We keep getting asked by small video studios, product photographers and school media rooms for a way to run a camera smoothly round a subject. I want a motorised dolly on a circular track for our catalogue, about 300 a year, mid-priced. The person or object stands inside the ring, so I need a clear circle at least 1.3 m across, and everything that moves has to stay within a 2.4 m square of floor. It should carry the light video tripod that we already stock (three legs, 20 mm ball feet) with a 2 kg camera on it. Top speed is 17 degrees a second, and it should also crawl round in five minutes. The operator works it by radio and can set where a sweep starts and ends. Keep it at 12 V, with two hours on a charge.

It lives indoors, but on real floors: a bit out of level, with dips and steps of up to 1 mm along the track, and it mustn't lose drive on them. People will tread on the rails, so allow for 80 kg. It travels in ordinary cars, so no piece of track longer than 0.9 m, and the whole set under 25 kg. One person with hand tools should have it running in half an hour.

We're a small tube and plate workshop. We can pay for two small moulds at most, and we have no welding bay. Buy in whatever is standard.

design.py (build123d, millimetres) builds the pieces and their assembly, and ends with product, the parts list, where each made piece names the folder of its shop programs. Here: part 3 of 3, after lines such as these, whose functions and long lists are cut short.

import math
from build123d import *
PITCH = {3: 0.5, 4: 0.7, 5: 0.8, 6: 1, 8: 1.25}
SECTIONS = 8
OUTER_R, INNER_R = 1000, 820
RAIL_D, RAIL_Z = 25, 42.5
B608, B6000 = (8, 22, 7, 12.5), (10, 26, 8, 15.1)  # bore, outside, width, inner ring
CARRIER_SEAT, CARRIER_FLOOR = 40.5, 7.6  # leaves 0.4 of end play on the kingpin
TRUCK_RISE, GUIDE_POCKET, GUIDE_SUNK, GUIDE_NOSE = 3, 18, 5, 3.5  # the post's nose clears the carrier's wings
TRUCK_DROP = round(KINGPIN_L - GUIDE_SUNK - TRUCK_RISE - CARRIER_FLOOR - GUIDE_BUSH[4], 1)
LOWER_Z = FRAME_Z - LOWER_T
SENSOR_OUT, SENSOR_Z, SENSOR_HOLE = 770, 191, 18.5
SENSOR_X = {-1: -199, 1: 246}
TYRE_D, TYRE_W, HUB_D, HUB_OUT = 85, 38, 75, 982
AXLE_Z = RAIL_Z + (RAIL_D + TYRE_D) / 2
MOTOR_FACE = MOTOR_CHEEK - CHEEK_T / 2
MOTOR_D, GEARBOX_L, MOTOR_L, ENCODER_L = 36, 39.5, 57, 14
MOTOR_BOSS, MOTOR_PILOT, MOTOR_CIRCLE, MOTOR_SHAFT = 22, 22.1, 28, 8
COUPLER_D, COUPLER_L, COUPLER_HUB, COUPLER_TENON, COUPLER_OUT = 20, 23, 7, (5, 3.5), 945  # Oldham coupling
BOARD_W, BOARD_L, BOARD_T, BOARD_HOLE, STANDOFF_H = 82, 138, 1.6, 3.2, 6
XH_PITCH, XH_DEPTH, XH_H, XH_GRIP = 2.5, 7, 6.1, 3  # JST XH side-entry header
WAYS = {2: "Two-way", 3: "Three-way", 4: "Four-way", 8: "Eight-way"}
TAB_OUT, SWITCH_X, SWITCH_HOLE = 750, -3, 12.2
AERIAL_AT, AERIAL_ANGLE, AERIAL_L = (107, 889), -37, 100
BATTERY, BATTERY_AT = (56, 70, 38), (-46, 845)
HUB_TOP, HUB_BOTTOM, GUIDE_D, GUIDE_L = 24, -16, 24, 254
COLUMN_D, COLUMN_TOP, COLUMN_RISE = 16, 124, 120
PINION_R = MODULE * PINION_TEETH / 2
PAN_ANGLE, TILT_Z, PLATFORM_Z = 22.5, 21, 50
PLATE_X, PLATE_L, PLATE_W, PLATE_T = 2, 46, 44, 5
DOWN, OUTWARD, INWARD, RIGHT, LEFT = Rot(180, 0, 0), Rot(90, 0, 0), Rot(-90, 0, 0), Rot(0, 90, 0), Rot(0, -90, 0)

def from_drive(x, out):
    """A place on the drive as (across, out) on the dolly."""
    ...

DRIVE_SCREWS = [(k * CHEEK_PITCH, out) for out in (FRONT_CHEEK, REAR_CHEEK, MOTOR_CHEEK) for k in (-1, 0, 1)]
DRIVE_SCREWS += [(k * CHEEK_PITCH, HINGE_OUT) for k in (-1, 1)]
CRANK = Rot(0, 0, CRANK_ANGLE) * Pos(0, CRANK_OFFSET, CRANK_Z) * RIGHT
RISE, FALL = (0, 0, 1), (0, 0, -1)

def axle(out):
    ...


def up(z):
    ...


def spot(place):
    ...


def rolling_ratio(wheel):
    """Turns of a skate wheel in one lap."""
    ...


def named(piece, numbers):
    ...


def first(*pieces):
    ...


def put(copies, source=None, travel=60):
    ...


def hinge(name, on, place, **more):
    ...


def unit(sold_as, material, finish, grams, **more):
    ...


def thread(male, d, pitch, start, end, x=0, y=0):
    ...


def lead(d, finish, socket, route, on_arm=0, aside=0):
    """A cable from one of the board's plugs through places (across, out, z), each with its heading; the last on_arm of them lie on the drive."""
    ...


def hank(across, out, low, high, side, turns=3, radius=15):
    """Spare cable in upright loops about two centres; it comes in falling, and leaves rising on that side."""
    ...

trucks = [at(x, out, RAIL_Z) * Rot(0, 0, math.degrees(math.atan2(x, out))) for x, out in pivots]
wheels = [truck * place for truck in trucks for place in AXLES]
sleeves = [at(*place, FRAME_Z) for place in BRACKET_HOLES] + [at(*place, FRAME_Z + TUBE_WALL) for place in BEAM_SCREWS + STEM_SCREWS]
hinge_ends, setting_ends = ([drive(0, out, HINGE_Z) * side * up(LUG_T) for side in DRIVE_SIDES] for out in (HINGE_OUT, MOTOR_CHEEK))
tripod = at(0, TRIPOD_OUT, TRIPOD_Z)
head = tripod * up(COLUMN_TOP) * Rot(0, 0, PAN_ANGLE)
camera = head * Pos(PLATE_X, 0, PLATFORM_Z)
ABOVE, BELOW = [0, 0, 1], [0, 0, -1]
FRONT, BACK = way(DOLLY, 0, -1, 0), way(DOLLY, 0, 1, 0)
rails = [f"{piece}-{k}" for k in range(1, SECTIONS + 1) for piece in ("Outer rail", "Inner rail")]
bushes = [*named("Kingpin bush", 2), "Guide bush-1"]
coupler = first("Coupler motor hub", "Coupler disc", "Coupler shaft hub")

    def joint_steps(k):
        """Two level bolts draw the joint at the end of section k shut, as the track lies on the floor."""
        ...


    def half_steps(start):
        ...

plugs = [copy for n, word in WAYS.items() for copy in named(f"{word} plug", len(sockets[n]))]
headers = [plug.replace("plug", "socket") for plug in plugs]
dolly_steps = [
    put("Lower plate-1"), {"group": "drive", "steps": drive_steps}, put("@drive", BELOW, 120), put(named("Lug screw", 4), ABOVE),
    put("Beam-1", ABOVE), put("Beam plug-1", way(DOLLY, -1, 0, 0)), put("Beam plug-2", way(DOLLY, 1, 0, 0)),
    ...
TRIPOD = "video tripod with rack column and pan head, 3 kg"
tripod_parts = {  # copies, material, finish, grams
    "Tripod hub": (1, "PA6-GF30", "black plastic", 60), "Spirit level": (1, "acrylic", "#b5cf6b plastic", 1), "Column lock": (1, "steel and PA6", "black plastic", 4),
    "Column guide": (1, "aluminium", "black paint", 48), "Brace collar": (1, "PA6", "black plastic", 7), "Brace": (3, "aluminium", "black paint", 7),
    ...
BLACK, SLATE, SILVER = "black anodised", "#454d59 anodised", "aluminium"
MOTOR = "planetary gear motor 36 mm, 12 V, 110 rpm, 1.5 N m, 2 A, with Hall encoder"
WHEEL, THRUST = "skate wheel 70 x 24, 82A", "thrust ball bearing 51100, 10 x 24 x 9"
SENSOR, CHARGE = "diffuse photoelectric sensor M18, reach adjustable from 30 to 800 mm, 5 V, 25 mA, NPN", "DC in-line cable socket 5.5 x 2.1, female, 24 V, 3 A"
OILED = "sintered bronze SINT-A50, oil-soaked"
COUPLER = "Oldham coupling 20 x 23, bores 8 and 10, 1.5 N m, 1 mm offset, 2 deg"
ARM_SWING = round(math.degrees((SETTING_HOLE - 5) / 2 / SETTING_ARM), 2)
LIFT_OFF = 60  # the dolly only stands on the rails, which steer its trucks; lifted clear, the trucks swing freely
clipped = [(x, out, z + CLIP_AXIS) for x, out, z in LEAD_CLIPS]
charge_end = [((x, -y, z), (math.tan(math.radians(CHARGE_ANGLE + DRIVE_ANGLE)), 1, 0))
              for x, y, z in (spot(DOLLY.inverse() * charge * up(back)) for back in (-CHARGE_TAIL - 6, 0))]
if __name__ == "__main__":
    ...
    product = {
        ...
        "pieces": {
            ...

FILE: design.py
            "Wheel bearing inner ring": {"bought": "BEARING 608"}, "Wheel bearing outer ring": {"bought": "BEARING 608"},
            "Shaft bearing inner ring": {"bought": "BEARING 6000"}, "Shaft bearing outer ring": {"bought": "BEARING 6000"},
            "Foot screw": unit("flanged button screw M5 x 20, ISO 7380-2", "zinc steel", "zinc steel", 4.3, threads=[thread(True, 5, 0.8, 0, -20)]),
            "Rivet nut": unit("blind rivet nut M5, reduced head, sheet 0.5-3, steel", "zinc steel", "zinc steel", 1.6, threads=[thread(False, 5, 0.8, -6.4, -11.9)]),
            "Kingpin": unit("shoulder screw 10 x 20, M8, ISO 7379, 12.9", "alloy steel 12.9", "blackened steel", 26.6, threads=[thread(True, 8, 1.25, -2.8, -13)]),
            "Kingpin bush": unit("flanged sintered bush 10 x 16 x 10, flange 22 x 3", OILED, "bronze", 11.6),
            "Setting washer": unit("thick washer DIN 7349 M5, 15 x 2, zinc steel", "zinc steel", "zinc steel", 2.4),
            **{f"Coupler {end} hub": unit(COUPLER, "aluminium", SILVER, 5, threads=[
                {"male": False, "d": 4, "pitch": PITCH[4], "from": [COUPLER_D / 2, 0, COUPLER_HUB / 2], "to": [bore / 2, 0, COUPLER_HUB / 2]}])
               for end, bore in (("motor", MOTOR_SHAFT), ("shaft", B6000[0]))},
            "Coupler disc": unit(COUPLER, "acetal (POM)", "black plastic", 3),
            "Thrust housing washer": unit(THRUST, "bearing steel 100Cr6", "ground steel", 7.4),
            "Thrust balls": unit(THRUST, "bearing steel 100Cr6", "bright steel", 5),
            "Thrust shaft washer": unit(THRUST, "bearing steel 100Cr6", "ground steel", 7.6),
            "Shaft circlip": unit("shaft circlip DIN 471 10 x 1, groove 9.6 x 1.1", "spring steel", "steel", 0.4, flexible=True),
            "Standoff": unit("brass board pillar M3 x 6 with stud", "brass", "brass", 1.4,
                             threads=[thread(True, 3, 0.5, 0, -6), thread(False, 3, 0.5, STANDOFF_H, 1.5)]),
            "Beam plug": unit("flat tube insert 50 x 20 x 2", "polyethylene", "black plastic", 3),
            "Grommet": unit("push-in rubber grommet 12 x 9, 4 mm panel", "rubber", "black rubber", 1, flexible=True),  # slit to go round its leads
            "Cable clip": unit("nylon P-clip 4 mm, 10 wide, M5", "PA6", "white plastic", 0.5, flexible=True),
            "Charge clip": unit("nylon P-clip 4 mm, 10 wide, M5, black", "PA6", "black plastic", 0.5, flexible=True),
            "Lead clip": unit("self-adhesive cable clip 4 mm, 10 x 10", "PA6", "black plastic", 0.3),
            "Wheel tyre": unit(WHEEL, "polyurethane", "#33363b rubber", 60), "Wheel core": unit(WHEEL, "PA6", "white plastic", 19),
            "Gearbox": unit(MOTOR, "steel and zinc", "steel", 182,
                            threads=[thread(False, 3, 0.5, 0, -7, *spot(place)[:2]) for place in PolarLocations(MOTOR_CIRCLE / 2, 4, 45)]),
            "Motor": unit(MOTOR, "zinc steel", "grey zinc steel", 228), "Motor shaft": unit(MOTOR, "steel C45", "steel", 11),
            "Sensor": unit(SENSOR, "ABS", "#f7c530 plastic", 14, threads=[thread(True, 18, 1, -16, 20)]),
            "Sensor cap": unit(SENSOR, "ABS", "white plastic", 3), "Sensor gland": unit(SENSOR, "PVC", "black plastic", 1),
            "Sensor nut": unit("sensor nut M18 x 1", "PA6", "black plastic", 1, threads=[thread(False, 18, 1, 0, 4)]),
            "Two-way socket": unit("JST VH side-entry header, 2 pins, 10 A", "PA6", "white plastic", 0.8),
            "Two-way plug": unit("JST VH crimp plug, 2 pins, 10 A", "PA6", "white plastic", 0.9),
            **{f"{WAYS[pins]} socket": unit(f"JST XH side-entry header, {pins} pins, 3 A", "PA6", "white plastic", 0.2 * pins) for pins in (3, 4, 8)},
            **{f"{WAYS[pins]} plug": unit(f"JST XH crimp plug, {pins} pins, 3 A", "PA6", "white plastic", 0.2 * pins) for pins in (3, 4, 8)},
            "Main switch": unit("latching push switch M12, 36 V, 5 A", "PA6", "black plastic", 6, threads=[thread(True, 12, 0.75, 0, -10)]),
            "Switch nut": unit("panel nut M12 x 0.75", "brass", "chrome", 1, threads=[thread(False, 12, 0.75, 0, 2)]),
            "Receiver": unit("radio receiver 433 MHz, 5 V, 10 mA, cased, as a set with its paired six-key hand transmitter", "ABS", "white plastic", 9),
            "Aerial": unit("whip aerial 433 MHz with screw foot", "PVC", "black plastic", 5),
            "Battery": unit("lithium-ion battery pack 3S2P, 11.1 V, 5 Ah, with protection board and thermistor", "PVC", "blue plastic", 300),
            "Charge socket": unit(CHARGE, "PVC", "black plastic", 4), "Charge barrel": unit(CHARGE, "brass", "chrome", 3),
            **{name: unit(TRIPOD, *rest) for name, (_, *rest) in tripod_parts.items()},
        },
        "bodies": {
            "track": [],
            "chassis": [
                *first("Beam", "Stem", "Deck", "Lower plate", "Outer plate", "Outer post", "Post washer", "Cable clip", "Clip screw", "Front clamp bar", "Foot stop",
                       "Side screw", "Left sensor bracket", "Right sensor bracket", "Box base", "Box cover", "Controller board", "Main switch", "Switch nut",
                       "Receiver", "Aerial", "Aerial screw", "Battery tray", "Battery pad", "Battery"),
                *[copy for piece in ("Inner post", "Beam plug", "Clamp bracket", "Rear clamp bar", "Stop bolt", "Stop nut", "Hinge lug", "Thrust shaft washer", "Thrust balls",
                                     "Lead clip", "Sensor", "Sensor cap", "Sensor gland", "Grommet") for copy in named(piece, 2)],
                *[copy for piece in ("Post screw", "Kingpin", "Deck screw") for copy in named(piece, 3)],
                *[copy for piece in ("Deck spacer", "Clamp nut", "Lug screw", "Sensor nut", "Cover nut", "Cover screw",
                                     "Standoff", "Board screw", "Tray screw") for copy in named(piece, 4)],
                *[copy for piece in ("Bracket bolt", "Bracket nut", "Clamp screw") for copy in named(piece, 6)],
                *named("Beam sleeve", len(sleeves)), *named("Frame screw", 7), *plugs, *headers,
                *[copy for piece, (count, *_) in list(tripod_parts.items())[:list(tripod_parts).index("Column")] for copy in named(piece, count)]],
            **{f"swivel {k}": [f"Wheel carrier-{k}", bushes[k - 1], *named("Thrust housing washer", [k] if k < 3 else []),
                               *[copy for piece in ("Axle bolt", "Axle nut", "Bearing spacer") for copy in named(piece, range(4 * k - 3, 4 * k + 1))],
                               *[copy for piece in ("Axle spacer", "Wheel bearing inner ring") for copy in named(piece, range(8 * k - 7, 8 * k + 1))]] for k in (1, 2, 3)},
            **{f"wheel {k}": [f"Wheel tyre-{k}", f"Wheel core-{k}", *named("Wheel bearing outer ring", [2 * k - 1, 2 * k])] for k in range(1, 13)},
            "drive arm": [*first("Drive plate", "Motor plate", "Gearbox", "Motor", "Hinge bar", "Charge clip", "Charge clip screw", "Charge socket", "Charge barrel"),
                          *[copy for piece in ("Bearing plate", "Hinge screw", "Setting screw", "Setting washer", "Shaft bearing outer ring") for copy in named(piece, 2)],
                          *named("Motor screw", 4), *named("Drive screw", len(DRIVE_SCREWS))],
            "drive wheel": [*first("Drive shaft", "Drive hub", "Drive tyre", "Hub set screw", "Motor shaft"), *coupler,
                            *named("Shaft circlip", 2), *named("Coupler set screw", 2), *named("Shaft bearing inner ring", 2)],
            "column": ["Column-1"],
            "crank": first("Pinion", "Crank", "Crank knob"),
            "pan": ["Pan body-1"],
            "tilt": first("Tilt platform", "Tilt knob", "Camera plate", "Camera screw", "Release lever", "Handle rod", "Handle grip"),
        },
        "joins": [
            *[[f"Rivet nut-{2 * k - n}", copy, "crimp"] for k, copy in enumerate(rails, 1) for n in (1, 0)],
            *[[f"Joiner-{k}", copy, "glue"] for k, copy in enumerate(rails, 1)],  # retaining compound
            *[[f"Wheel bearing outer ring-{k}", f"Wheel core-{(k + 1) // 2}", "press"] for k in range(1, 25)],
            *[[bush, f"Wheel carrier-{k}", "press"] for k, bush in enumerate(bushes, 1)],
            *[[f"Shaft bearing outer ring-{k}", f"Bearing plate-{k}", "press"] for k in (1, 2)],
            *[[f"Shaft bearing inner ring-{k}", "Drive shaft-1", "press"] for k in (1, 2)],
            *[[f"Beam plug-{k}", "Beam-1", "press"] for k in (1, 2)],
            *[[f"Clamp nut-{k}", f"Clamp bracket-{(k + 1) // 2}", "press"] for k in range(1, 5)],
            *[[f"Cover nut-{k}", "Box base-1", "press"] for k in range(1, 5)],
            *[[header, "Controller board-1", "solder"] for header in headers],
            *[[plug, header, "press"] for plug, header in zip(plugs, headers)],
            ["Drive tyre-1", "Drive hub-1", "overmould"],
            # These four are stuck on with double-sided tape
            ["Receiver-1", "Deck-1", "glue"], ["Battery pad-1", "Battery tray-1", "glue"], ["Lead clip-1", "Deck-1", "glue"], ["Lead clip-2", "Receiver-1", "glue"],
            ["Front clamp bar-1", "Tripod foot-3", "clamp"],  # the rear bars clamp the other two feet alike, by screws into the clamp nuts
        ],
        "joints": [
            # There is no pivot: the rails guide the endless turn, and the slide is the dolly being lifted right off by hand
            hinge("orbit", "track", up(RAIL_Z), moves="chassis", type="turn-slide", range={"slide": [0, LIFT_OFF]}, lifts_off=True),
            *[hinge(f"swivel {k}", "chassis", truck * up(CARRIER_SEAT), after={"orbit.slide": LIFT_OFF}) for k, truck in enumerate(trucks[:2], 1)],
            hinge("swivel 3", "chassis", trucks[2] * up(CARRIER_SEAT), type="turn-slide", range={"slide": [-TRUCK_DROP, TRUCK_RISE]}, after={"orbit.slide": LIFT_OFF}),
            *[hinge(f"wheel {k}", f"swivel {(k + 3) // 4}", wheel) for k, wheel in enumerate(wheels, 1)],
            hinge("drive arm", "chassis", hinge_ends[0], range=[-ARM_SWING, ARM_SWING], after={"orbit.slide": LIFT_OFF}, holds_by=first("Setting washer", "Hinge lug")),
            hinge("drive wheel", "drive arm", axle(OUTER_R)),
            {"name": "column", "type": "slide", "on": "chassis", "moves": "column", "at": spot(tripod), "axis": ABOVE,
             "range": [HUB_TOP - COLUMN_TOP, COLUMN_RISE], "holds_by": first("Column lock", "Column")},
            hinge("crank", "chassis", tripod * CRANK, holds_by=first("Crank damper", "Crank")),
            hinge("pan", "column", head, holds_by=first("Pan body", "Column")),
            hinge("tilt", "pan", head * up(TILT_Z) * LEFT, range=[-60, 80], holds_by=first("Tilt knob", "Pan body")),
        ],
        "stops": [
            {"joint": "column", "at": COLUMN_RISE, "between": first("Column", "Tripod hub")},
            {"joint": "column", "at": HUB_TOP - COLUMN_TOP, "between": first("Pan body", "Tripod hub")},
            *[{"joint": "drive arm", "at": end, "between": first("Setting screw", "Hinge lug")} for end in (-ARM_SWING, ARM_SWING)],
            {"joint": "swivel 3.slide", "at": TRUCK_RISE, "between": ["Wheel carrier-3", "Outer post-1"]},
            {"joint": "swivel 3.slide", "at": -TRUCK_DROP, "between": ["Guide bush-1", "Kingpin-3"]},
        ],
        "followers": [{"joint": "swivel 3.slide", "between": ["Wheel tyre-9", *named("Outer rail", SECTIONS)], "toward": -1}],
        "couples": [
            {"follows": "drive wheel", "drive": "orbit.turn", "between": ["Drive tyre-1", "Outer rail-6"], "friction": True, "ratio": round(-2 * OUTER_R / TYRE_D, 2)},
            {"follows": "column", "drive": "crank", "ratio": -math.radians(PINION_R), "between": first("Column", "Pinion")},
        ],
        # At its current limit the gearmotor gives 30 N at the tread. The dolly's weight presses the tyre on with 33 N, or 40 N with
        # a 2 kg camera, so at friction 0.6 it grips with 20 to 24 N. The motor turns the drive wheel, and through it the orbit
        "drives": [{"joint": "orbit.turn", "by": first("Gearbox", "Motor shaft"), "rated": 16, "peak": 19, "speed": 17}],
        "tools": [{"on": "Camera plate-1", "at": spot(camera * up(PLATE_T)), "payload_kg": 2}],
        "carries": [{"on": ["Camera plate-1"], "newtons": 20}],
        # Supply rails
        #   11.1 V (12.6 full), 2 A at most: the pack, by the battery lead, through fuse F1 (2.5 A) and the main switch
        #   5 V, 0.1 A: regulator U1 on the controller board
        # Loads and inputs
        #   gearmotor (1.7 ohm, 7.4 A if stalled on the bare pack): H-bridge Q11 to Q22, by two cores and two 3 A contacts a pole of the
        #     motor lead; comparator U3 reads a shunt under each half and chops at 1.8 A, driving or braking, whatever U2 asks;
        #     C12 and C22 hold each upper transistor off while the lower one under it is pulsed
        #   Hall encoder: 5 V and two inputs of U2, the other four cores of the motor lead
        #   left and right sensor: 5 V and one input of U2 each, by the sensor leads; set to a reach of 100 mm; an object that the user stands close inside the ring
        #     trips them, and marks an end point or the zero of the encoder's count
        #   receiver: 5 V and one input of U2, by the receiver lead; the transmitter's stop key or a lost signal ramps the motor down
        #   hand transmitter (direction, speed, stop): bought with the receiver and packed with the dolly; the operator holds it
        #   main switch: in the live core, by the switch lead; it cuts the drive and the controller; diode D4 across it returns to the
        #     pack what the motor generates when the dolly is pushed by hand
        #   charger (12.6 V, 2 A at most, not drawn): by the charge lead and diode D3, between fuse and switch; the pack can't feed the socket
        # Ramps and signal watch are the work of U2's firmware, which is not part of this design.
        # It pulses only the lower transistors, and waits 1 ms after releasing an upper one before it brakes or reverses.
        "cables": [
            lead(4, "light grey plastic", "left sensor", [
                ((12, 773, 197), (-0.6, -0.3, 0.7)), ((-10, 771, 208), (-1, 0, 0)), ((-31, 776, 193), (-0.7, 0.2, -1)), (clipped[0], (-1, 0, 0)),
                ((-82, 802, 184), (-0.7, 1, 0)), ((-106, 818, 179), (-1, 0.1, -0.3)),
                ((-130, 819, 172), (-1, 0, -0.4)), ((-152, 821, 156), (-0.8, 0, -1)), *hank(-176, 822, 127, 132, -1),
                ((-198, 833, 174), RISE), ((SENSOR_X[-1], 816, SENSOR_Z), (0, -1, 0))]),
            lead(4, "light grey plastic", "right sensor", [
                ((90, 781, 190), (0.1, -1, 0.3)), (clipped[1], (1, 0, 0)), ((126, 783, 199), (0, 1, 0)), ((133, 809, 195), (0.9, 1, -0.2)),
                ((153, 822, 174), (0.2, 0.1, -1)), ((147, 823, 134), FALL), ((167, 823, 113), (1, 0, -0.1)), *hank(187, 822, 127, 166, 1)[2:],
                ((218, 835, 185), (1, 0, 0.4)), ((231, 834, 189), (1, -0.2, 0.2)), ((SENSOR_X[1], 816, SENSOR_Z), (0, -1, 0))]),
            lead(4, "black rubber", "switch", [  # the charge lead, on the other half of the switch's plug
                ((8, 764, 201), (-1, 0, 0)), ((-50, 765, 180), (-1, 0, -0.1)), ((-77, 798, 179), (0, 1, 0)), ((-77, 830, 179), (0, 1, 0)),
                ((-58, 880, 179), (0.6, 1, 0)), ((-16, 930, 179), (1, 1, 0)), ((22, 959, 177), (1, 0.6, -0.2)), ((52, 976, 160), (1, 0.6, -0.6)),
                *charge_end], on_arm=len(charge_end), aside=-XH_PITCH),
            lead(3, "black rubber", "switch", [
                ((38, 764, 191), (0.2, -1, 0)), ((42, TAB_OUT, 178), FALL), ((42, TAB_OUT, 156), FALL), ((20, TAB_OUT, 136), (-1, 0, 0)),
                ((SWITCH_X, TAB_OUT, 156), RISE)], aside=XH_PITCH),
            lead(4, "#5a2a2a rubber", "battery", [
                ((45, 765, 193), (0.1, -1, 0)), ((46, TAB_OUT, 178), FALL), ((46, TAB_OUT, 152), FALL), ((37, 772, 131), (-0.5, 1, 0)),
                ((3, 822, 130), (-0.5, 1, 0)), ((BATTERY_AT[0] + BATTERY[0] / 2, 836, 130), (-1, 0, 0))]),
            lead(5, "black rubber", "motor", [
                ((64, 767, 195), (0.15, -1, 0)), ((66, TAB_OUT, 178), FALL), ((66, TAB_OUT, 130), FALL), ((54, 783, 98), (-0.4, 1, 0)),
                ((*from_drive(0, MOTOR_FACE - GEARBOX_L - MOTOR_L - ENCODER_L - 5), AXLE_Z), (0, 1, 0))], on_arm=1),
            lead(3, "black rubber", "receiver", [((81, 774, 187), (0.4, -1, -0.1)), ((102, 760, 183), (1, 0, 0))]),
            lead(2, "black rubber", None, [
                ((102, 748, 184), (-1, 0, 0)), ((79, TAB_OUT, 187), (-1, 0, 0)), ((70, TAB_OUT, 178), FALL), ((70, TAB_OUT, 155), FALL),
                ((77, 765, 141), (0.5, 1, 0)), ((AERIAL_AT[0], 860, 143), (0, 1, 0)), ((AERIAL_AT[0], AERIAL_AT[1] - 5, LOWER_Z - 2), (0, 1, 0))]),
        ],
        # Kingpins, foot screws, set screws and the screws into the dolly's tapped aluminium and gearbox go in with medium thread locker,
        # but for the clamp, hinge and setting screws. The kingpins take 6 N m, as their shoulders seat on aluminium, and the foot screws 1.2 N m.
        # The tie bolts clamp plastic too, and take 1.2 N m over the drag of their lock nuts.
        # The drive is set with the dolly on the track and a 3 mm feeler under the outer post; hinge and setting screws then take 4 N m.
        "order": [
            half_steps(1), put("@half 1"), half_steps(5), put("@half 5", [0, -1, 0]), *joint_steps(4), *joint_steps(8),
            {"group": "dolly", "steps": dolly_steps}, put("@dolly", ABOVE, 100),
            put([copy for piece, (count, *_) in tripod_parts.items() for copy in named(piece, count)], ABOVE),
            put(named("Rear clamp bar", 2), FRONT, 30), {"put": ["Front clamp bar-1"], "path": [[3 * v for v in FRONT], [0, 0, 20]]},
            put(named("Clamp screw", 6), FRONT, 45),
        ],
        "show": [
            {"move": {"crank": -540, "pan": -PAN_ANGLE, "tilt": 20}, "seconds": 1.5},
            {"move": {"orbit.turn": 360, **{f"wheel {k}": round(360 * rolling_ratio(wheel)) for k, wheel in enumerate(wheels, 1)}}, "seconds": 5, "steady": True},
        ],
        "spec": {"grams": 20500, "volts": 12, "watts": 12, "run_hours": 2},
    }
